We need a plug-in network module for small storage servers whose owners have outgrown the network port on the main board. It goes in a spare E1.S bay and gives one copper RJ45 port for 0.1 to 10 Gb/s. Plan on 10,000 a year. Owners fit it by hand, with no tools and nothing loose to drop into the server. We stamp sheet metal and assemble circuit boards. Our biggest press is 125 t and there's room for one new press tool.

The bay is fixed. Its guides take an E1.S 9.5 section (SFF-TA-1006), 33.75 mm wide and 9.5 high, and the space above is clear to 25 mm from the guide floor. The socket is SFF-TA-1002 size 1C: card edge 1.57 ± 0.13 thick and 18.4 wide, 28 contacts a side at 0.6 pitch. Seen from the front, its centre is 4.65 right of the bay's middle. The card's underside sits 3.5 above the guide floor and its end 112.9 behind the chassis face. That face has an M3 x 0.5 tapped hole, 10 right of the middle and 20.4 up. In front of it you have 38 wide by 27 high, and nothing may stick out more than 15. The port must take a standard plug, 11.68 x 6.6 (IEC 60603-7).

The socket can need 31 N to let go, and people push a cable in with about 30 N. Neither may leave anything bent. Keep it under 70 g and under 7 W from the bay's 12 V. The server's fans draw air in at the front, at most 40 °C and about 1.5 m/s along the bay. It should leave no more than 10 °C warmer, and no chip may pass 100 °C at full speed. The cable side must hold off 1.5 kV from everything else.

## Design

**What the bay and the hand ask for**

The guides, the socket and the M3 hole fix three places: a channel section at the bottom, a card edge at the back, and a fastener high on the front. The hardest load is the pull. The socket holds the card with up to 31 N, low and at the back, while the hand pulls 20.4 mm above the guide floor. Whatever joins the two is bent. Pushing a plug in with 30 N bends the same path the same way if the chassis bears only near the screw.

The other hard demand is heat. A 10GBASE-T controller with four PCIe lanes takes up to 4.4 W, and converters and lamps bring the total to 5.5 W.

**An open tray, not a box**

A closed case would protect the board, but a lid of 0.8 mm steel, 33.75 x 104.5 mm, weighs 22 g. The open module comes to about 60 g, so the lid breaks the 70 g limit, and it also stands in the way of the air. I use an open tray: a floor with two 9.5 mm walls that run in the guides, and a faceplate bent up from the floor's front edge. A separate faceplate would need a second press tool and a joint where the bending moment is largest.

The board stands on four M2 standoffs, 2.7 mm above the floor. This puts its underside at 3.5 mm, where the socket wants it. The floor ends at 107.8 mm from the front, just before the board narrows to its tongue.

**Sinking the port into the board**

An RJ45 jack 9.4 mm high, set on top of the board, would reach 14.5 mm up. Its window would then cut into the middle of the full row of vents, whose lower points lie at 14.4 mm. A mid-mount jack sits in a notch in the board instead, and its top is at 12.05 mm. The notch is 16.3 mm wide for a 15.9 mm jack, and a narrower step behind it takes the port's back wall. The router runs out sideways at the notch's corners so that the jack's square corners clear.

The port is 11.9 mm wide for the 11.68 mm plug. Four shield legs and the tails hold the jack in solder. If the solder gave under a push, the jack would meet the notch's end after 0.2 mm.

**A faceplate full of holes that must not bend**

Air needs openings, and the pull needs metal. I pierce 22 hexagons, 2.44 mm across flats with 0.96 mm webs between them, for 113 mm² of opening. The weakest section is beside the window, 9.2 mm up, where only 4.27 mm of metal is left on each side.

- Moment there: 31 N x 11.2 mm = 347 N·mm.
- The screw is off centre, so the right side takes about 0.92 of it, or 319 N·mm.
- Section modulus of that side: 4.27 x 0.8² / 6 = 0.455 mm³, which gives about 700 MPa.

Annealed 304 yields near 205 MPa and would stay bent. In 1.2 mm sheet the stress is still 310 MPa, and the module grows to about 78 g. So the tray is 0.8 mm stainless 304, ordered half-hard with a yield of at least 760 MPa. The plate still flexes, by an estimated 1 mm at the knob, and should spring back.

**A screw that stays with the module**

The host offers only a thread, so a snap latch has nothing to catch. A loose screw can fall into the server. I buy a captive panel screw with a sprung knob, whose ferrule is flared into the faceplate. Let go, its tip lies 0.5 mm inside the faceplate's rear face, so the module slides fully home first. Pushed in 3 mm, it reaches 2.5 mm into the host, which is 4.5 full turns of M3 behind the tip's chamfer. The screw floats 0.25 mm to each side to find the hole.

When tight, the screw's head lands on the ferrule, so the knob carries no clamp load. Undone, the 7.9 mm knob springs out and becomes the grip.

**Getting 4.4 W out of one chip**

The board's copper planes alone offer an estimated 16 K/W. That is 70 °C of rise on 40 °C air, which is too hot. A finned aluminium sink, 27.2 x 27.5 mm and 5.3 mm high, adds a parallel path of about 17 K/W. Together they give 4.4 x 8.2 = 36 °C. With the pad and warmed air, I expect 80 to 85 °C.

Screwing the sink down hard would pass every height error to the chip's solder balls. Two sprung nylon push pins let it float. Each spring is compressed 4.07 mm at 1.23 N/mm, which is 5 N. The pins stand diagonally about the chip, so the force is centred on it.

**Keeping 1.5 kV away from the steel**

On the board I keep 1.6 mm between the cable's copper and other metal. Below the port's mouth the contacts pass about 1.1 mm from the window's sill, and there the jack's plastic floor has to insulate. Inside the jack the outer contacts pass about 0.9 mm from the lamps' leads, again with plastic between. The jack's tails end about 1.6 mm above the floor, with nothing to spare for long tails or solder peaks. A 0.25 mm polycarbonate film on the floor covers that scatter. A transformer with four channels separates the cable from the controller.

**How each piece is made**

- **Tray:** one progressive die pierces, countersinks, trims and bends it; then it is tumbled and passivated. Half-hard strip needs an estimated 90 t, within the 125 t press. The die asks for one bend radius of 0.8 mm, reliefs at the front corners, and a window sill one thickness from the bend.
- **Board:** six-layer FR4, routed, with the tongue bevelled at 30° to part the socket's contacts.
- **Heat sink:** sawn from an extrusion in 6063, milled at both ends to leave the lugs, drilled and black anodised.
- **Pad and film:** cut with steel-rule dies, so they are plain outlines with round corners.
- **Pin springs:** coiled with closed ends and nickel plated.
- **Bought:** jack, transformer, controller, push pins, standoffs, board screws and the panel screw. None needs a mould of ours.

**Order of assembly**

1. Solder the controller and transformer to the board, then the jack in its notch.
2. Stick the pad to the sink, set it on the chip, put a spring on each pin and press both pins home.
3. Flare the standoffs and the ferrule into the tray, and lay the film.
4. Lower the board 2 mm behind its final place, slide the jack forward into its window and drive four screws.
5. Load the firmware, then test isolation and every speed.

**Check against the brief**

- **Guides and room:** met. The tray is 33.75 x 9.5 mm, and the highest point behind the faceplate is a pin head at 15.8 mm of 25.
- **Space in front:** met. The plate is 34.8 mm wide of 38. The knob tops out at 24.6 mm of 27 with its float and stands 12.5 mm of 15 out from the chassis face.
- **Socket:** tongue 1.57 x 18.4 mm, as asked, if the board is ordered to ±0.13 mm; the usual ±10% is too wide. Its 28 contacts a side aren't in the model yet, and must be drawn before boards are ordered. Its place depends on the tray and standoffs together; to be tested in a real bay before the die is cut.
- **Plug and M3 hole:** met, with 0.22 mm of play in the port's width, 0.25 mm in its height and 4.5 full turns of thread.
- **By hand, nothing loose:** met. Fingers turn the knob, and its lip is held under the ferrule's flange.
- **31 N pull and 30 N push:** to be tested. The sum above gives 700 against 760 MPa, without the peaks at the vents' corners. The margin is thin and rests on the temper; annealed strip looks the same, so incoming strip must be checked. The peaks must be worked out before the die is cut; if they pass the yield, the vents beside the window must shrink.
- **Mass:** not shown yet. It is about 60 g of the 70, of which the tray is 37 g, before the converters and other small parts on the board, which must be added up.
- **Power:** met, 5.5 W at most of the 7 W.
- **Chip below 100 °C:** to be tested in the host. There is 13 mm of free height above the fins if it runs hot.
- **Air 10 °C warmer at most:** to be tested. It takes about 0.5 l/s. But 1.5 m/s along the roughly 675 mm² above the board is 1 l/s, or 9 m/s through the vents, and the fans may not manage that. More vents would weaken the faceplate. The present vents' pressure loss must be worked out and set against the fans' curve, which we need from the buyer.
- **1.5 kV:** to be tested on every module; the weak spots are from the port's contacts to the window's sill and to the lamps' leads. The jack's order doesn't name this voltage yet, and must.
- **0.1 to 10 Gb/s:** to be tested on every module.
- **10,000 a year, one press tool, 125 t:** met. The one die needs an estimated 90 t and gives a tray a stroke.

One weakness lies outside the brief. A tug on the cable is also held by the screw at the top of the faceplate. Beyond about 33 N more than the socket's own grip, it may leave the plate bent. This stays open: the buyer must say what tug to expect, and a harder one needs a stiffer plate.

design.py (build123d, millimetres) builds the pieces and their assembly, and ends with product, the parts list, where each made piece names the folder of its shop programs. Its other words: bodies: what moves as one, the first standing still; joins: how the copies of a body hold; joints: a tree, each at 0 in the pose drawn; flexible: thin and springy; stops: copies that meet at the end of a range; springs: their two ends; order: each copy with the way it comes from, and how far; show: about six seconds of the product at work; stands: false if it is held, hung or bolted down; mounted: what a wall, door or bench holds; set: formed after fitting; hosted: borne by the machine named in part_of; part_of: the larger machine; yearly: how many are made in a year; spec: the ratings, loads, sizes and flows of such a product; tools: tool points with their payload.

FILE: design.py
"""E1.S 10GBASE-T network module: a board with its heat sink in a steel tray, held by a captive thumbscrew."""
from math import cos, radians, tan

from build123d import *


ON_FLOOR = (Align.CENTER, Align.CENTER, Align.MIN)
FROM_FRONT = (Align.CENTER, Align.MIN, Align.MIN)
FROM_BELOW = (Align.CENTER, Align.MIN)

# Tray: its channel has the section of an E1.S 9.5 enclosure, SFF-TA-1006; the faceplate's front is y = 0
SHEET, CORNER_R = 0.8, 0.6
TEMPER = "half-hard to ASTM A666, yield 760 MPa at least"  # the faceplate carries the pull on the knob
BEND_R, WEB = SHEET, 1.2 * SHEET  # the least that stainless strip takes
BEND_OUT = BEND_R + SHEET
TRAY_W, WALL_H, WALL_FRONT, WALL_END = 33.75, 9.5, 1, 105.5
FLOOR_W = TRAY_W - 2 * BEND_OUT
FLOOR_END = 107.8
FACE_W, FACE_H, FACE_R = 34.8, 23.6, 0.8
WINDOW_W, WINDOW_H = 16.5, 9.9
WINDOW_Z = BEND_OUT + SHEET + WINDOW_H / 2
VENT_PITCH, VENT_Z = 3.4, 9.9
VENT_AF = VENT_PITCH - WEB
VENT_ROWS = [(-4.5, -3.5, 3.5, 4.5), (-4, -3, 3, 4), [n - 4.5 for n in range(10)], (-4, -3, -2, 0)]  # in pitches
VENT_RISE = VENT_PITCH * cos(radians(30))
VENTS = [(n * VENT_PITCH, VENT_Z + k * VENT_RISE) for k, row in enumerate(VENT_ROWS) for n in row]
PEEP_D, PEEP_X, PEEP_Z = 2, 3.2, 19
THUMB_X, THUMB_Z = 10, 20.4
FILM_W, FILM_L, FILM_T, FILM_R, FILM_Y = 20, 18, 0.25, 1, 17.5  # keeps 1.5 kV between the jack's tails and the floor

# Board: its tongue is the card edge SFF-TA-1002 size 1C
BOARD_W, BOARD_L, BOARD_T, BOARD_FRONT, BOARD_R = 30.2, 111.5, 1.57, 2.2, 0.5
BOARD_END = BOARD_FRONT + BOARD_L
TONGUE_W, TONGUE_L, TONGUE_X = 18.4, 5.8, 4.65
FINGERS, FINGER_PITCH, FINGER_L, BEVEL_L, BEVEL_ANGLE = 28, 0.6, 2.8, 0.5, 30
MATING_FORCE = 1.1 * FINGERS  # in N, the most that the socket may ask
MOUNT_X = 12.8
MOUNTS = [(-MOUNT_X, 7.6), (MOUNT_X, 6.6), (-MOUNT_X, 105), (MOUNT_X, 100.8)]
MOUNT_HOLE, MOUNT_THREAD = 2.2, 2
STANDOFF_D, STANDOFF_SHANK, STANDOFF_L = 4, 3, 3.5  # the length counts from the tray's underside
BOARD_TOP = STANDOFF_L + BOARD_T
WAFER_D, WAFER_H = 3.6, 0.8
WAFER_L, WAFER_CROSS_DEPTH = 4, 0.7
CROSS_ANGLE = 26.5  # of a cross recess H, ISO 4757

# Controller, heat sink and push pins
CHIP_Y = 57.3
WATTS, CHIP_WATTS = 5.5, 4.4  # at most; the difference is lost in the converters and lamps
CHIP_W, CHIP_H = 13, 0.8
PAD_T, PAD_SQUEEZE, PAD_R = 0.5, 0.1, 1
SINK_W, SINK_L, SINK_H, SINK_BASE = 27.2, 27.5, 5.3, 1.3
SINK_Z = BOARD_TOP + CHIP_H + PAD_T - PAD_SQUEEZE  # room for chip and pad
FINS, FIN_TIP, FIN_ROOT, FIN_R = 7, 0.85, 1.2, 0.4
FIN_PITCH = (SINK_W - FIN_TIP) / (FINS - 1)
PIN_X, PIN_Y, PIN_HOLE = 10.5, 16.8, 3
LUGS = [(PIN_X, -PIN_Y), (-PIN_X, PIN_Y)]
LUG_R = SINK_W / 2 - PIN_X
LUG_ROOT_R = 1.6  # the cutter's corner
PIN_D, PIN_GRIP, PIN_HEAD_D, PIN_HEAD_H = 2.8, 10.5, 5.3, 1.8
BARB_D, BARB_W, BARB_L, BARB_TIP = 3.9, 1.6, 1.6, 2  # the barbs close to the holes, and keep the spring on its pin
PIN_SLOT_W, PIN_SLOT_L = 1.4, 9
PIN_SPRING = {"wire": 0.4, "outer": 4.5, "active_coils": 3, "free_length": 10.5,
              "fitted_length": STANDOFF_L + PIN_GRIP - SINK_Z - SINK_BASE}
PIN_PUSH = STANDOFF_L - BARB_L - SHEET  # a pin can be pushed down until its tip meets the floor

# LAN transformer: its lid stands on the base, clear of the board and of both rows of leads
ISOLATION = 1.6
LAN_Y, LAN_W, LAN_L, LAN_H, LAN_SKIRT, LAN_CHAMFER, CAN_T = 26.4, 16, 11.4, 4, 1.8, 0.7, 0.2
LAN_BASE_W, LAN_BASE_L, LAN_BASE_H = 16.6, 14.4, 1.2
LAN_LEADS, LAN_PITCH, LAN_SPAN = 12, 1.27, 16.6
LEAD_W, LEAD_T, LEAD_H, LEAD_KNEE = 0.45, 0.25, 0.7, 0.4

# RJ45 jack, IEC 60603-7, latch up; its origin is the middle of the lower front edge
JACK_W, JACK_H, JACK_L, JACK_R, JACK_FOLD, JACK_FRONT = 15.9, 9.4, 13.2, 1.5, 0.4, -0.6
JACK_Z = WINDOW_Z - JACK_H / 2
JACK_SEAT = BOARD_TOP - JACK_Z
JACK_SUNK, JACK_PLAY = 9.8, 0.2  # the length that lies in the board's notch
PORT_W, PORT_H, PORT_FLOOR = 11.9, 6.85, 0.8
PORT_DEPTH = 9.8  # room for the plug's nose behind the latch's catch, with play
BACK_W, BACK_T = 13, 0.8  # the port's back wall, which reaches further into the notch between the rear legs
LATCH_W, LATCH_NECK, LATCH_CATCH, LATCH_WINDOW = 6.2, 4, 1.4, 2.8
SHOULDER_H, SHOULDER_LEAD = 0.5, 0.3  # the housing's catches for the latch, under the shield's roof
TAB_W, TAB_Z, TAB_SLITS = 2.2, 3.8, 13
TAB_GAP, TAB_CREST, TAB_L = 11.3, 4, 4.8  # a plug of 11.68 bends each tab 0.19
LEDGE_W, LEDGE_L, LEDGE_H = 8.8, 3.1, 0.8
REAR_W, REAR_H = 11.6, 2.8  # the shield's opening round the contacts
CONTACT_PITCH, TAIL_Y, TAIL_DROP, TAIL_HOLE = 1.02, (14.2, 15.7), 2.5, 0.7
CONTACTS = [((3.5 - n) * CONTACT_PITCH, TAIL_Y[n % 2]) for n in range(8)]
CONTACT_PATH = [(PORT_DEPTH, 3), (2.2, 1.2), (2.2, 0.5), (PORT_DEPTH + 0.5, 0.5)]  # y and z from the tip
LED_X, LED_Z, LED_W, LED_H, LED_L = 5.6, 8.65, 2.4, 1.1, 3
LED_PITCH, LED_TAIL_Y, LED_HOLE = 1.27, 11.8, 0.7
LEG_W, LEG_Y, LEG_HOLE = 0.9, 11.3, 1.1
LEG_X = (JACK_W - CAN_T) / 2
WING_X, WING_Y, WING_H = 9.4, 4.2, 2.5  # the front legs, on wings that stand on the board beside its notch
LEGS = [(hand * x, y) for hand in (-1, 1) for x, y in ((LEG_X, LEG_Y), (WING_X, WING_Y))]

# Captive panel screw, M3 into the host; z runs outward from the faceplate's front
THREAD, THREAD_PITCH, TRAVEL = 3, 0.5, 3
SCREW_REACH = TRAVEL - THREAD_PITCH  # into the host when tight; let go, the tip lies inside the faceplate
FLOAT = 0.25  # to each side, to find the host's thread
FERRULE_D = 4.8
COLLAR_D, FLARE, FERRULE_BORE, FERRULE_LEDGE, FLANGE_D, FLANGE_H = 4.2, 0.4, 4.2, 0.8, 6.2, 0.6
FERRULE_HOLE, LIP_D, KNOB_BORE = (inner + 2 * FLOAT for inner in (THREAD, FERRULE_D, FLANGE_D))
KNOB_D, KNOB_START, KNOB_END, KNOB_R, LIP_R = 7.9, 3.2, 11.7, 0.6, 0.8
KNURL_TEETH, KNURL_DEPTH, KNURL_START = 38, 0.25, 4.3
LIP_H = 0.6
FERRULE_H = KNOB_START + LIP_H + FLANGE_H
HEAD_D, HEAD_PLAY, CROSS_L, CROSS_W, CROSS_DEPTH = 4.8, 0.1, 3.1, 0.5, 1.7
SEAT_D, SEAT_H, RIBS, RIB_R = 6, 2, 4, 0.25  # the screw's ribs are sunk into the knob
SCREW_L = FERRULE_H + SHEET + SCREW_REACH
HEAD_Z = FERRULE_H + TRAVEL
KNOB_SPRING = {"wire": 0.3, "outer": 4, "active_coils": 4, "free_length": 9,
               "fitted_length": HEAD_Z - FERRULE_LEDGE}


def corners(shape, test):
    return [v for v in shape.vertices() if test(v)]


def make_tray():
    with BuildPart() as tray:
        # channel
        with BuildSketch(Plane.XZ.offset(-WALL_FRONT)) as channel:
            Rectangle(TRAY_W, WALL_H, align=FROM_BELOW)
            with Locations((0, SHEET)):
                Rectangle(TRAY_W - 2 * SHEET, WALL_H, align=FROM_BELOW, mode=Mode.SUBTRACT)
            fillet(channel.vertices().group_by(Axis.Y)[1], BEND_R)
            fillet(channel.vertices().group_by(Axis.Y)[0], BEND_OUT)
        extrude(amount=WALL_FRONT - WALL_END)
        fillet(tray.edges().filter_by(Axis.X).group_by(Axis.Z)[-1], FACE_R)
        with Locations((0, WALL_END, 0)):
            Box(FLOOR_W, FLOOR_END - WALL_END, SHEET, align=FROM_FRONT)
        fillet(tray.edges().filter_by(Axis.Z).group_by(Axis.Y)[-1], FACE_R)
        # corner reliefs and front bend
        Box(TRAY_W, BEND_OUT, BEND_OUT, align=FROM_FRONT, mode=Mode.SUBTRACT)
        with BuildSketch(Plane.YZ):
            with Locations((BEND_OUT, BEND_OUT)):
                Circle(BEND_OUT)
                Circle(BEND_R, mode=Mode.SUBTRACT)
            Rectangle(BEND_OUT, BEND_OUT, align=Align.MIN, mode=Mode.INTERSECT)
        extrude(amount=FLOOR_W / 2, both=True)
        # faceplate with port window, vents and the ferrule's hole
        with BuildSketch(Plane.XZ):
            with Locations((0, BEND_OUT)):
                RectangleRounded(FACE_W, FACE_H - BEND_OUT, FACE_R, align=FROM_BELOW)
            with Locations((0, WINDOW_Z)):
                RectangleRounded(WINDOW_W, WINDOW_H, CORNER_R, mode=Mode.SUBTRACT)
            with Locations(VENTS):
                RegularPolygon(VENT_AF / 2, 6, major_radius=False, rotation=30, mode=Mode.SUBTRACT)
            with Locations((-PEEP_X, PEEP_Z), (PEEP_X, PEEP_Z)):
                Circle(PEEP_D / 2, mode=Mode.SUBTRACT)
        extrude(amount=-SHEET)
        with Locations(Location((THUMB_X, SHEET, THUMB_Z), (-90, 0, 0))):
            CounterSinkHole(COLLAR_D / 2, COLLAR_D / 2 + FLARE, SHEET, 90)
        with Locations(MOUNTS), Locations(Rot(X=180)):
            CounterSinkHole(STANDOFF_SHANK / 2, STANDOFF_SHANK / 2 + FLARE, SHEET, 90)
    return tray.part


def make_film():
    with BuildPart() as film:
        with BuildSketch():
            RectangleRounded(FILM_W, FILM_L, FILM_R)
        extrude(amount=FILM_T)
    return film.part


def board_outline():
    with BuildSketch() as outline:
        with Locations((0, BOARD_FRONT)):
            Rectangle(BOARD_W, BOARD_L - TONGUE_L, align=FROM_BELOW)
        with Locations((TONGUE_X, BOARD_END - TONGUE_L)):
            Rectangle(TONGUE_W, TONGUE_L, align=FROM_BELOW)
        with Locations((0, JACK_FRONT)):
            Rectangle(JACK_W + 2 * JACK_PLAY, JACK_SUNK + JACK_PLAY, align=FROM_BELOW, mode=Mode.SUBTRACT)
        notch_end = JACK_FRONT + JACK_SUNK + JACK_PLAY
        fillet(corners(outline, lambda v: not BOARD_FRONT + 1 < v.Y < notch_end + 1 and v.Y < BOARD_END - 1), BOARD_R)
        # the router runs out sideways, to clear the jack's corners
        with Locations((0, notch_end - BOARD_R)):
            SlotCenterToCenter(JACK_W + 2 * JACK_PLAY, 2 * BOARD_R, mode=Mode.SUBTRACT)
        # room for the port's back wall
        with Locations((0, JACK_FRONT)):
            RectangleRounded(BACK_W + 2 * JACK_PLAY, PORT_DEPTH + BACK_T + JACK_PLAY, BOARD_R, align=FROM_BELOW, mode=Mode.SUBTRACT)
    return outline.sketch


def make_board():
    with BuildPart() as board:
        extrude(board_outline(), BOARD_T)
        tip = board.faces().sort_by(Axis.Y)[-1]
        chamfer(tip.edges().filter_by(Axis.X), BEVEL_L * tan(radians(BEVEL_ANGLE)), BEVEL_L, reference=tip)
        with Locations(MOUNTS):
            Hole(MOUNT_HOLE / 2)
        with Locations((0, CHIP_Y)), Locations(LUGS):
            Hole(PIN_HOLE / 2)
        with Locations((0, JACK_FRONT)):
            with Locations(CONTACTS):
                Hole(TAIL_HOLE / 2)
            with Locations(LEGS):
                Hole(LEG_HOLE / 2)
            with Locations((-LED_X, LED_TAIL_Y), (LED_X, LED_TAIL_Y)), GridLocations(LED_PITCH, 0, 2, 1):
                Hole(LED_HOLE / 2)
    return board.part


def sink_section():
    """The extruded profile; the outer fins stand flush with its sides."""
    with BuildSketch() as section:
        with Locations((0, SINK_BASE)), GridLocations(FIN_PITCH, 0, FINS, 1):
            Polygon((-FIN_ROOT / 2, 0), (FIN_ROOT / 2, 0), (FIN_TIP / 2, SINK_H - SINK_BASE),
                    (-FIN_TIP / 2, SINK_H - SINK_BASE), align=None)
        Rectangle(SINK_W, SINK_BASE, align=FROM_BELOW)
        Rectangle(SINK_W, SINK_H, align=FROM_BELOW, mode=Mode.INTERSECT)
        roots = corners(section, lambda v: 0 < v.Y < SINK_H / 2 and abs(v.X) < SINK_W / 2 - FIN_TIP)
        fillet([*roots, *section.vertices().group_by(Axis.Y)[-1]], FIN_R)
    return section.sketch


def make_heat_sink():
    with BuildPart() as sink:
        with BuildSketch() as base:
            Rectangle(SINK_W, SINK_L)
            with PolarLocations(0, 2), Locations(LUGS[0]):
                Circle(LUG_R)
                Rectangle(2 * LUG_R, PIN_Y - SINK_L / 2, align=FROM_BELOW)
            fillet(corners(base, lambda v: abs(v.X) < PIN_X and abs(v.Y) < PIN_Y - 1), LUG_ROOT_R)
        extrude(amount=SINK_BASE)
        extrude(Plane.XZ * sink_section(), SINK_L / 2, both=True)
        with Locations(LUGS):
            Hole(PIN_HOLE / 2)
    return sink.part


def make_thermal_pad():
    with BuildPart() as pad:
        with BuildSketch():
            RectangleRounded(CHIP_W, CHIP_W, PAD_R)
        extrude(amount=PAD_T)
    return pad.part


def make_controller():
    with BuildPart() as chip:
        Box(CHIP_W, CHIP_W, CHIP_H, align=ON_FLOOR)
    return chip.part


def make_push_pin():
    """The barbs' shoulders lie at z = 0."""
    with BuildPart() as pin:
        with Locations((0, 0, -BARB_L)):
            Cone(BARB_TIP / 2, BARB_D / 2, BARB_L, align=ON_FLOOR)
        Box(BARB_D, BARB_W, 2 * BARB_L, mode=Mode.INTERSECT)
        Cylinder(PIN_D / 2, PIN_GRIP, align=ON_FLOOR)
        with Locations((0, 0, PIN_GRIP)):
            Cylinder(PIN_HEAD_D / 2, PIN_HEAD_H, align=ON_FLOOR)
        fillet(pin.edges().sort_by(Axis.Z)[-1], PIN_HEAD_H / 2)
        with Locations((0, 0, -BARB_L)):
            Box(PIN_SLOT_W, BARB_D, PIN_SLOT_L, align=ON_FLOOR, mode=Mode.SUBTRACT)
    return pin.part


def make_spring(wire, outer, fitted_length, **_):
    with BuildPart() as spring:
        Cylinder(outer / 2, fitted_length, align=ON_FLOOR)
        Hole(outer / 2 - wire)
    return spring.part


def make_pin_spring():
    return make_spring(**PIN_SPRING)


def make_knob_spring():
    return make_spring(**KNOB_SPRING)


def make_standoff():
    """As flared: its shoulder stands on the floor, and its shank fills the countersink below."""
    with BuildPart() as standoff:
        Cone(STANDOFF_SHANK / 2 + FLARE, STANDOFF_SHANK / 2, FLARE, align=ON_FLOOR)
        Cylinder(STANDOFF_SHANK / 2, SHEET, align=ON_FLOOR)
        with Locations((0, 0, SHEET)):
            Cylinder(STANDOFF_D / 2, STANDOFF_L - SHEET, align=ON_FLOOR)
        Hole(MOUNT_THREAD / 2)
    return standoff.part


def cross_recess(length, width, depth):
    """A Phillips recess below z = 0: four wings and a square core, which narrow toward its floor."""
    with BuildPart() as recess:
        with BuildSketch():
            Rectangle(length, width)
            Rectangle(width, length)
        extrude(amount=-depth)
        with Locations((0, 0, -depth)):
            Cone(length / 2 - depth * tan(radians(CROSS_ANGLE)), length / 2, depth, align=ON_FLOOR, mode=Mode.INTERSECT)
        with BuildSketch():
            RegularPolygon(length / 3, 4)
        extrude(amount=-depth, taper=CROSS_ANGLE / 2)
    return recess.part


def make_board_screw():
    with BuildPart() as screw:
        Cylinder(WAFER_D / 2, WAFER_H, align=ON_FLOOR)
        chamfer(screw.edges().sort_by(Axis.Z)[-1], WAFER_H / 2)
        with Locations((0, 0, -WAFER_L)):
            Cylinder(MOUNT_THREAD / 2, WAFER_L, align=ON_FLOOR)
        with Locations((0, 0, WAFER_H)):
            add(cross_recess(MOUNT_THREAD, WAFER_H / 2, WAFER_CROSS_DEPTH), mode=Mode.SUBTRACT)
    return screw.part


def make_ferrule():
    """As flared: a collar in the faceplate, a ledge for the spring, and a flange that keeps the knob."""
    with BuildPart() as ferrule:
        with BuildSketch(Plane.XZ):
            Polygon((FERRULE_HOLE / 2 + FLARE, -SHEET), (COLLAR_D / 2 + FLARE, -SHEET), (COLLAR_D / 2, FLARE - SHEET),
                    (COLLAR_D / 2, 0), (FERRULE_D / 2, 0), (FERRULE_D / 2, FERRULE_H - FLANGE_H),
                    (FLANGE_D / 2, FERRULE_H - FLANGE_H), (FLANGE_D / 2, FERRULE_H), (FERRULE_BORE / 2, FERRULE_H),
                    (FERRULE_BORE / 2, FERRULE_LEDGE), (FERRULE_HOLE / 2, FERRULE_LEDGE),
                    (FERRULE_HOLE / 2, FLARE - SHEET), align=None)
        revolve()
    return ferrule.part


def make_knob():
    """Its lip is rolled in under the ferrule's flange."""
    root, lip_top, seat = KNOB_D / 2 - KNURL_DEPTH, KNOB_START + LIP_H, HEAD_Z + SEAT_H
    with BuildPart() as knob:
        with BuildSketch(Plane.XZ) as section:
            Polygon((LIP_D / 2, KNOB_START), (root, KNOB_START), (root, KNURL_START),
                    (KNOB_D / 2, KNURL_START + KNURL_DEPTH), (KNOB_D / 2, KNOB_END), ((HEAD_D + HEAD_PLAY) / 2, KNOB_END),
                    ((HEAD_D + HEAD_PLAY) / 2, seat), (SEAT_D / 2, seat), (SEAT_D / 2, HEAD_Z + FLANGE_H), (KNOB_BORE / 2, HEAD_Z),
                    (KNOB_BORE / 2, lip_top), (LIP_D / 2, lip_top), align=None)
            fillet(section.vertices().group_by(Axis.Y)[0].sort_by(Axis.X)[-1], LIP_R)
            fillet(section.vertices().group_by(Axis.Y)[-1].sort_by(Axis.X)[-1], KNOB_R)
        revolve()
        # straight knurl, vees of 90 degrees
        with BuildSketch(Plane.XY.offset(KNURL_START)), PolarLocations(KNOB_D / 2, KNURL_TEETH):
            RegularPolygon(KNURL_DEPTH, 4)
        extrude(amount=KNOB_END, mode=Mode.SUBTRACT)
        add(Pos(0, 0, HEAD_Z) * make_thumbscrew(), mode=Mode.SUBTRACT)
    return knob.part


def make_thumbscrew():
    """The head's underside lies at z = 0; the ribbed flange is pressed into the knob."""
    top = KNOB_END - HEAD_Z
    with BuildPart() as screw:
        Cylinder(SEAT_D / 2, SEAT_H, align=ON_FLOOR)
        with PolarLocations(SEAT_D / 2, RIBS):
            Cylinder(RIB_R, SEAT_H, align=ON_FLOOR)
        Cylinder(HEAD_D / 2, top, align=ON_FLOOR)
        with Locations((0, 0, -SCREW_L)):
            Cylinder(THREAD / 2, SCREW_L, align=ON_FLOOR)
        chamfer(screw.edges().sort_by(Axis.Z)[0], THREAD_PITCH / 2)
        with Locations((0, 0, top)):
            add(cross_recess(CROSS_L, CROSS_W, CROSS_DEPTH), mode=Mode.SUBTRACT)
    return screw.part


def strip(path, width):
    """A flat lead, bent along a path in y and z."""
    with BuildPart() as lead:
        with BuildSketch(Plane.YZ):
            with BuildLine() as line:
                FilletPolyline(*path, radius=LEAD_T)
                offset(line.line, LEAD_T / 2, side=Side.BOTH, kind=Kind.INTERSECTION)
            make_face()
        extrude(amount=width / 2, both=True)
    return lead.part


def make_transformer_lid():
    with BuildPart() as lid:
        Box(LAN_W, LAN_L, LAN_H, align=ON_FLOOR)
        chamfer(lid.edges().group_by(Axis.Z)[-1], LAN_CHAMFER)
        add(make_transformer(), mode=Mode.SUBTRACT)
        Box(LAN_W - 2 * CAN_T, LAN_L, LAN_SKIRT, align=ON_FLOOR, mode=Mode.SUBTRACT)
    return lid.part


def make_transformer():
    with BuildPart() as case:
        Box(LAN_W - 2 * CAN_T, LAN_L - 2 * CAN_T, LAN_H - CAN_T, align=ON_FLOOR)
        chamfer(case.edges().group_by(Axis.Z)[-1], LAN_CHAMFER)
        Box(LAN_BASE_W, LAN_BASE_L, LAN_BASE_H, align=ON_FLOOR)
    return case.part


def make_transformer_lead():
    wall, foot = LAN_BASE_L / 2, LEAD_T / 2
    with BuildPart() as lead:
        add(strip([(wall, LEAD_H), (wall + LEAD_KNEE, LEAD_H), (wall + LEAD_KNEE, foot), (LAN_SPAN / 2, foot)], LEAD_W))
        add(make_transformer(), mode=Mode.SUBTRACT)
    return lead.part

def make_jack_contact(tail_y):
    """It springs up from the port's floor, and runs back under it, over the ledge and down through the board."""
    over = JACK_SEAT + LEDGE_H + LEAD_T / 2
    return strip([*CONTACT_PATH, (CONTACT_PATH[-1][0], over), (tail_y, over), (tail_y, JACK_SEAT - TAIL_DROP)], LEAD_W)


def make_jack_led():
    with BuildPart() as led:
        with Locations((0, 0, LED_Z - LED_H / 2)):
            Box(LED_W, LED_L, LED_H, align=FROM_FRONT)
        with GridLocations(LED_PITCH, 0, 2, 1):
            add(strip([(LED_L / 2, LED_Z), (LED_TAIL_Y, LED_Z), (LED_TAIL_Y, JACK_SEAT - TAIL_DROP)], LEAD_W))
    return led.part


def jack_block(inset):
    """The jack's outside, with the step that sits on the board."""
    with BuildPart() as block:
        with Locations((0, inset, inset)):
            Box(JACK_W - 2 * inset, JACK_L - 2 * inset, JACK_H - 2 * inset, align=FROM_FRONT)
        fillet(block.edges().filter_by(Axis.Z).group_by(Axis.Y)[-1], JACK_R - inset)
        with Locations((0, JACK_SUNK, 0)):
            Box(JACK_W, JACK_L, JACK_SEAT, align=FROM_FRONT, mode=Mode.SUBTRACT)
        roof = block.edges().group_by(Axis.Z)[-1].sort_by(Axis.Y)[1:]
        fillet([*roof, *block.edges().filter_by(Axis.Y).group_by(Axis.Z)[0]], JACK_FOLD - inset)
    return block.part


def make_jack_shield():
    with BuildPart() as shield:
        add(jack_block(0))
        add(jack_block(CAN_T), mode=Mode.SUBTRACT)
        with BuildSketch(Plane.XZ):
            with Locations((0, PORT_FLOOR)):
                Rectangle(PORT_W, PORT_H, align=FROM_BELOW)
                Rectangle(LATCH_W, JACK_H - CAN_T - PORT_FLOOR, align=FROM_BELOW)
            with Locations((-LED_X, LED_Z), (LED_X, LED_Z)):
                Rectangle(LED_W, LED_H)
            with Locations((0, TAB_Z)), GridLocations(0, TAB_W + CAN_T, 1, 2):
                SlotOverall(TAB_SLITS, CAN_T)
        extrude(amount=-CAN_T, mode=Mode.SUBTRACT)
        # the latch's neck, and the window behind its shoulders
        with BuildSketch(Plane.XY.offset(JACK_H)):
            Rectangle(LATCH_NECK, LATCH_CATCH, align=FROM_BELOW)
            with Locations((0, LATCH_CATCH)):
                Rectangle(LATCH_W, LATCH_WINDOW, align=FROM_BELOW)
        extrude(amount=-CAN_T, mode=Mode.SUBTRACT)
        # open below and behind the contacts
        with Locations((0, CAN_T, 0)):
            Box(REAR_W, JACK_L, JACK_SEAT + REAR_H, align=FROM_FRONT, mode=Mode.SUBTRACT)
        # tabs that press on the plug's screen
        with BuildSketch(Plane.XY.offset(TAB_Z)):
            face = [(PORT_W / 2, 0), (TAB_GAP / 2, TAB_CREST), (TAB_GAP / 2 + CAN_T, TAB_L)]
            Polygon(*[(x + CAN_T, y) for x, y in face], *reversed(face), align=None)
            mirror(about=Plane.YZ)
        extrude(amount=TAB_W / 2, both=True)
        # rear legs, and wings with the front legs
        with Locations((0, LEG_Y, JACK_SEAT - TAIL_DROP)), GridLocations(2 * LEG_X, 0, 2, 1):
            Box(CAN_T, LEG_W, TAIL_DROP, align=ON_FLOOR)
        with BuildSketch(Plane.XZ.offset(-WING_Y)):
            with Locations((LEG_X, JACK_SEAT)):
                Rectangle(WING_X + LEG_W / 2 - LEG_X, WING_H, align=Align.MIN)
            with Locations((WING_X, JACK_SEAT - TAIL_DROP)):
                Rectangle(LEG_W, TAIL_DROP, align=FROM_BELOW)
            mirror(about=Plane.YZ)
        extrude(amount=CAN_T / 2, both=True)
    return shield.part


def make_jack_housing():
    with BuildPart() as housing:
        add(jack_block(CAN_T))
        with Locations((0, JACK_L - CAN_T, JACK_SEAT)):
            Box(LEDGE_W, LEDGE_L + CAN_T, LEDGE_H, align=FROM_FRONT)
        with BuildSketch(Plane.XY.offset(CAN_T)), Locations((0, PORT_DEPTH)):
            RectangleRounded(BACK_W, 2 * BACK_T, BOARD_R)
        extrude(amount=JACK_SEAT)
        with Locations((0, 0, PORT_FLOOR)):
            Box(PORT_W, PORT_DEPTH, PORT_H, align=FROM_FRONT, mode=Mode.SUBTRACT)
            Box(LATCH_W, PORT_DEPTH, JACK_H, align=FROM_FRONT, mode=Mode.SUBTRACT)
        # room behind the shield's tabs
        with Locations((0, 0, TAB_Z - TAB_W / 2 - CAN_T)):
            Box(TAB_SLITS, TAB_L + CAN_T, TAB_W + 2 * CAN_T, align=FROM_FRONT, mode=Mode.SUBTRACT)
        # shoulders for the latch, with their lead-in
        with BuildSketch(Plane.YZ.offset(LATCH_NECK / 2)) as shoulder:
            with Locations((CAN_T, JACK_H - CAN_T - SHOULDER_H)):
                Rectangle(LATCH_CATCH - CAN_T, SHOULDER_H, align=Align.MIN)
            chamfer(shoulder.vertices().group_by(Axis.Y)[0].sort_by(Axis.X)[0], SHOULDER_LEAD)
        mirror(extrude(amount=(LATCH_W - LATCH_NECK) / 2), Plane.YZ)
        for x, tail_y in CONTACTS:
            add(Pos(x, 0) * make_jack_contact(tail_y), mode=Mode.SUBTRACT)
        with GridLocations(2 * LED_X, 0, 2, 1):
            add(make_jack_led(), mode=Mode.SUBTRACT)
    return housing.part


if __name__ == "__main__":
    thumb = Location((THUMB_X, 0, THUMB_Z), (90, 0, 0))
    jack, lan, sink = Pos(0, JACK_FRONT, JACK_Z), Pos(0, LAN_Y, BOARD_TOP), Pos(0, CHIP_Y, SINK_Z)
    standoff, board_screw, pin, pin_spring = make_standoff(), make_board_screw(), make_push_pin(), make_pin_spring()
    lead, led = make_transformer_lead(), make_jack_led()
    short_contact, long_contact = (make_jack_contact(y) for y in TAIL_Y)
    lead_row = GridLocations(LAN_PITCH, 0, LAN_LEADS, 1).locations
    assembly = Compound(children=[
        Pos() * make_tray(),  # Tray-1
        *[Pos(x, y) * standoff for x, y in MOUNTS],  # Standoff
        Pos(0, FILM_Y, SHEET) * make_film(),  # Film-1
        Pos(0, 0, STANDOFF_L) * make_board(),  # Board-1
        *[Pos(x, y, BOARD_TOP) * board_screw for x, y in MOUNTS],  # Board screw
        Pos(0, CHIP_Y, BOARD_TOP) * make_controller(),  # Controller-1
        sink * Pos(0, 0, -PAD_T) * make_thermal_pad(),  # Thermal pad-1
        sink * make_heat_sink(),  # Heat sink-1
        *[Pos(x, CHIP_Y + y, STANDOFF_L) * pin for x, y in LUGS],  # Push pin
        *[sink * Pos(x, y, SINK_BASE) * pin_spring for x, y in LUGS],  # Pin spring
        lan * make_transformer(),  # Transformer-1
        lan * make_transformer_lid(),  # Transformer lid-1
        *[lan * Rot(Z=side) * place * lead for side in (0, 180) for place in lead_row],  # Transformer lead
        jack * make_jack_housing(),  # Jack housing-1
        jack * make_jack_shield(),  # Jack shield-1
        *[jack * Pos(x, 0) * short_contact for x, _ in CONTACTS[::2]],  # Short jack contact
        *[jack * Pos(x, 0) * long_contact for x, _ in CONTACTS[1::2]],  # Long jack contact
        jack * Pos(-LED_X, 0) * led,  # Green LED-1
        jack * Pos(LED_X, 0) * led,  # Amber LED-1
        thumb * make_ferrule(),  # Ferrule-1
        thumb * Pos(0, 0, FERRULE_LEDGE) * make_knob_spring(),  # Knob spring-1
        thumb * Pos(0, 0, HEAD_Z) * make_thumbscrew(),  # Thumbscrew-1
        thumb * make_knob(),  # Knob-1
    ])


def copies(name, count):
    return [f"{name}-{n + 1}" for n in range(count)]


JACK = "shielded mid-mount RJ45 jack, 10GBASE-T, with green and amber LEDs 2.1 V 5 mA"
LAN = "10GBASE-T LAN transformer, four channels 1:1 with chokes, 1.5 kV, 24 leads"
PANEL_SCREW = f"captive panel screw M3, flare-in for 0.8 sheet, sprung knurled knob, travel {TRAVEL}, float {FLOAT}"
JACK_PARTS = ["Jack housing-1", "Jack shield-1", "Green LED-1", "Amber LED-1",
              *copies("Short jack contact", 4), *copies("Long jack contact", 4)]
LAN_PARTS = ["Transformer-1", "Transformer lid-1", *copies("Transformer lead", 2 * LAN_LEADS)]
PINS = copies("Push pin", 2)
UP, DOWN, OUT = [0, 0, 1], [0, 0, -1], [0, -1, 0]

product = {
    "name": "E1.S 10GBASE-T network module",
    "yearly": 10000,
    "pieces": {
        "Tray": {"folder": "tray", "material": "stainless steel 304", "temper": TEMPER, "finish": "stainless steel"},
        "Film": {"folder": "film", "material": "PC V0", "finish": "black plastic"},
        "Board": {"folder": "board", "material": "FR4", "finish": "#0b4f9e plastic"},
        "Heat sink": {"folder": "heat_sink", "material": "aluminium 6063-T6", "finish": "black anodised"},
        "Thermal pad": {"folder": "thermal_pad", "material": "silicone", "finish": "grey rubber"},  # filled, 3 W/mK
        "Pin spring": {"folder": "pin_spring", "material": "spring steel", "finish": "nickel"},
        "Ferrule": {"bought": PANEL_SCREW, "material": "cold-heading steel C10C", "finish": "nickel", "set": True},
        "Knob spring": {"bought": PANEL_SCREW, "material": "spring steel", "finish": "nickel"},
        "Thumbscrew": {"bought": PANEL_SCREW, "material": "stainless steel 304", "finish": "stainless steel", "hosted": True,
                       "threads": [{"male": True, "d": THREAD, "pitch": THREAD_PITCH, "from": [0, 0, -1], "to": [0, 0, -SCREW_L]}]},
        "Knob": {"bought": PANEL_SCREW, "material": "aluminium 6061-T4", "finish": "aluminium"},
        "Standoff": {"bought": "flare-in standoff M2, knurled shoulder, for 0.8 sheet", "material": "steel", "finish": "nickel", "set": True,
                     "threads": [{"male": False, "d": MOUNT_THREAD, "pitch": 0.4, "from": [0, 0, STANDOFF_L], "to": [0, 0, FLARE]}]},
        "Board screw": {"bought": "wafer head screw M2x4, cross recess, thread lock", "material": "steel", "finish": "nickel",
                        "threads": [{"male": True, "d": MOUNT_THREAD, "pitch": 0.4, "from": [0, 0, 0], "to": [0, 0, -WAFER_L]}]},
        "Push pin": {"bought": "nylon heat sink push pin for 3 mm holes", "material": "PA6", "finish": "white plastic", "flexible": True},
        "Controller": {"bought": f"10GBASE-T Ethernet controller chip, PCIe 3.0 x4, BGA-225, {CHIP_WATTS} W", "finish": "black plastic", "grams": 0.4},
        "Transformer": {"bought": LAN, "finish": "black plastic", "grams": 1.6},
        "Transformer lid": {"bought": LAN, "material": "brass C260", "finish": "nickel"},
        "Transformer lead": {"bought": LAN, "material": "phosphor bronze", "finish": "tin"},
        "Jack housing": {"bought": JACK, "material": "PBT-GF30 V0", "finish": "black plastic"},
        "Jack shield": {"bought": JACK, "material": "brass C260", "finish": "nickel"},
        "Short jack contact": {"bought": JACK, "material": "phosphor bronze", "finish": "gold"},
        "Long jack contact": {"bought": JACK, "material": "phosphor bronze", "finish": "gold"},
        "Green LED": {"bought": JACK, "finish": "#7fe08a plastic"},
        "Amber LED": {"bought": JACK, "finish": "#ffa414 plastic"},
    },
    "bodies": {"module": ["Tray-1"], "knob": ["Knob-1", "Thumbscrew-1"], **{pin: [pin] for pin in PINS}},
    "joins": [
        *[[standoff, "Tray-1", "stake"] for standoff in copies("Standoff", 4)],
        *[[part, "Board-1", "solder"] for part in ["Controller-1", *JACK_PARTS[1:], *LAN_PARTS[2:]]],
        ["Film-1", "Tray-1", "glue"],  # self-adhesive
        ["Thermal pad-1", "Heat sink-1", "glue"],  # self-adhesive
        ["Ferrule-1", "Tray-1", "stake"],
        ["Thumbscrew-1", "Knob-1", "press"],
    ],
    "joints": [{"name": "thumbscrew", "type": "turn-slide", "on": "module", "moves": "knob",
                "at": [THUMB_X, 0, THUMB_Z], "axis": [0, 1, 0], "range": [0, TRAVEL]},
               *[{"name": pin, "type": "slide", "on": "module", "moves": pin, "at": [x, CHIP_Y + y, STANDOFF_L],
                  "axis": DOWN, "range": [0, PIN_PUSH]} for pin, (x, y) in zip(PINS, LUGS)]],
    "stops": [{"joint": "thumbscrew.slide", "at": 0, "between": ["Knob-1", "Ferrule-1"]},
              {"joint": "thumbscrew.slide", "at": TRAVEL, "between": ["Thumbscrew-1", "Ferrule-1"]},
              *[{"joint": pin, "at": at, "between": [pin, other]} for pin in PINS for at, other in ((0, "Board-1"), (PIN_PUSH, "Tray-1"))]],
    "springs": [
        {"copy": "Knob spring-1", "from": ["module", [THUMB_X, -FERRULE_LEDGE, THUMB_Z]], "to": ["knob", [THUMB_X, -HEAD_Z, THUMB_Z]]},
        *[{"copy": spring, "from": ["module", [x, CHIP_Y + y, SINK_Z + SINK_BASE]], "to": [pin, [x, CHIP_Y + y, STANDOFF_L + PIN_GRIP]]}
          for spring, pin, (x, y) in zip(copies("Pin spring", 2), PINS, LUGS)],
    ],
    "order": [
        {"group": "card", "steps": [
            {"put": ["Board-1"]},
            {"put": ["Controller-1"], "from": UP, "travel": 10},
            {"put": LAN_PARTS, "from": UP, "travel": 10},
            {"put": JACK_PARTS, "from": UP, "travel": 10},
            {"group": "cooler", "steps": [{"put": ["Heat sink-1"]}, {"put": ["Thermal pad-1"], "from": DOWN, "travel": 10}]},
            {"put": ["@cooler"], "from": UP, "travel": 10},
            *[{"group": f"sprung {pin}", "steps": [{"put": [pin]}, {"put": [spring], "from": DOWN, "travel": 15}]}
              for pin, spring in zip(PINS, copies("Pin spring", 2))],
            *[{"put": [f"@sprung {pin}"], "from": UP, "travel": 20} for pin in PINS]]},
        {"put": ["Tray-1"]},
        {"put": copies("Standoff", 4), "from": UP, "travel": 10},
        {"put": ["Ferrule-1", "Knob spring-1", "Thumbscrew-1", "Knob-1"], "from": OUT, "travel": 10},
        {"put": ["Film-1"], "from": UP, "travel": 10},
        {"put": ["@card"], "path": [[0, 2, 0], [0, 0, 30]]},
        {"put": copies("Board screw", 4), "from": UP, "travel": 10},
    ],
    "show": [{"move": {"thumbscrew.slide": TRAVEL, "thumbscrew.turn": 360 * SCREW_REACH / THREAD_PITCH}, "seconds": 2.5},
             {"light": True, "seconds": 2},
             {"move": {"thumbscrew.slide": 0, "thumbscrew.turn": 0}, "seconds": 1.5}],
    "stands": False, "mounted": ["Tray-1"], "part_of": "network storage server",
    "spec": {
        # Only the channel is E1.S 9.5; sink, pins and jack rise above it and need the room of an E1.S 25 bay
        "mates": [["Tray-1", "E1.S"], ["Board-1", "SFF-TA-1002 1C"], ["Jack housing-1", "RJ45 jack"], ["Thumbscrew-1", "M3"]],
        "swap": {"pull": OUT, "grip": "Knob-1", "release": "thumbscrew", "tools": False, "undo": ["Thumbscrew-1"]},
        "air": {"in": OUT, "watts": WATTS, "rise": 10, "inlet": 40, "m_s": 1.5},  # from the host's fans
        "loads": [{"on": "Knob-1", "newtons": MATING_FORCE, "way": OUT}, {"on": "Jack housing-1", "newtons": 30, "way": [0, 1, 0]}],
        "volts": 12, "watts": WATTS,
    },
}
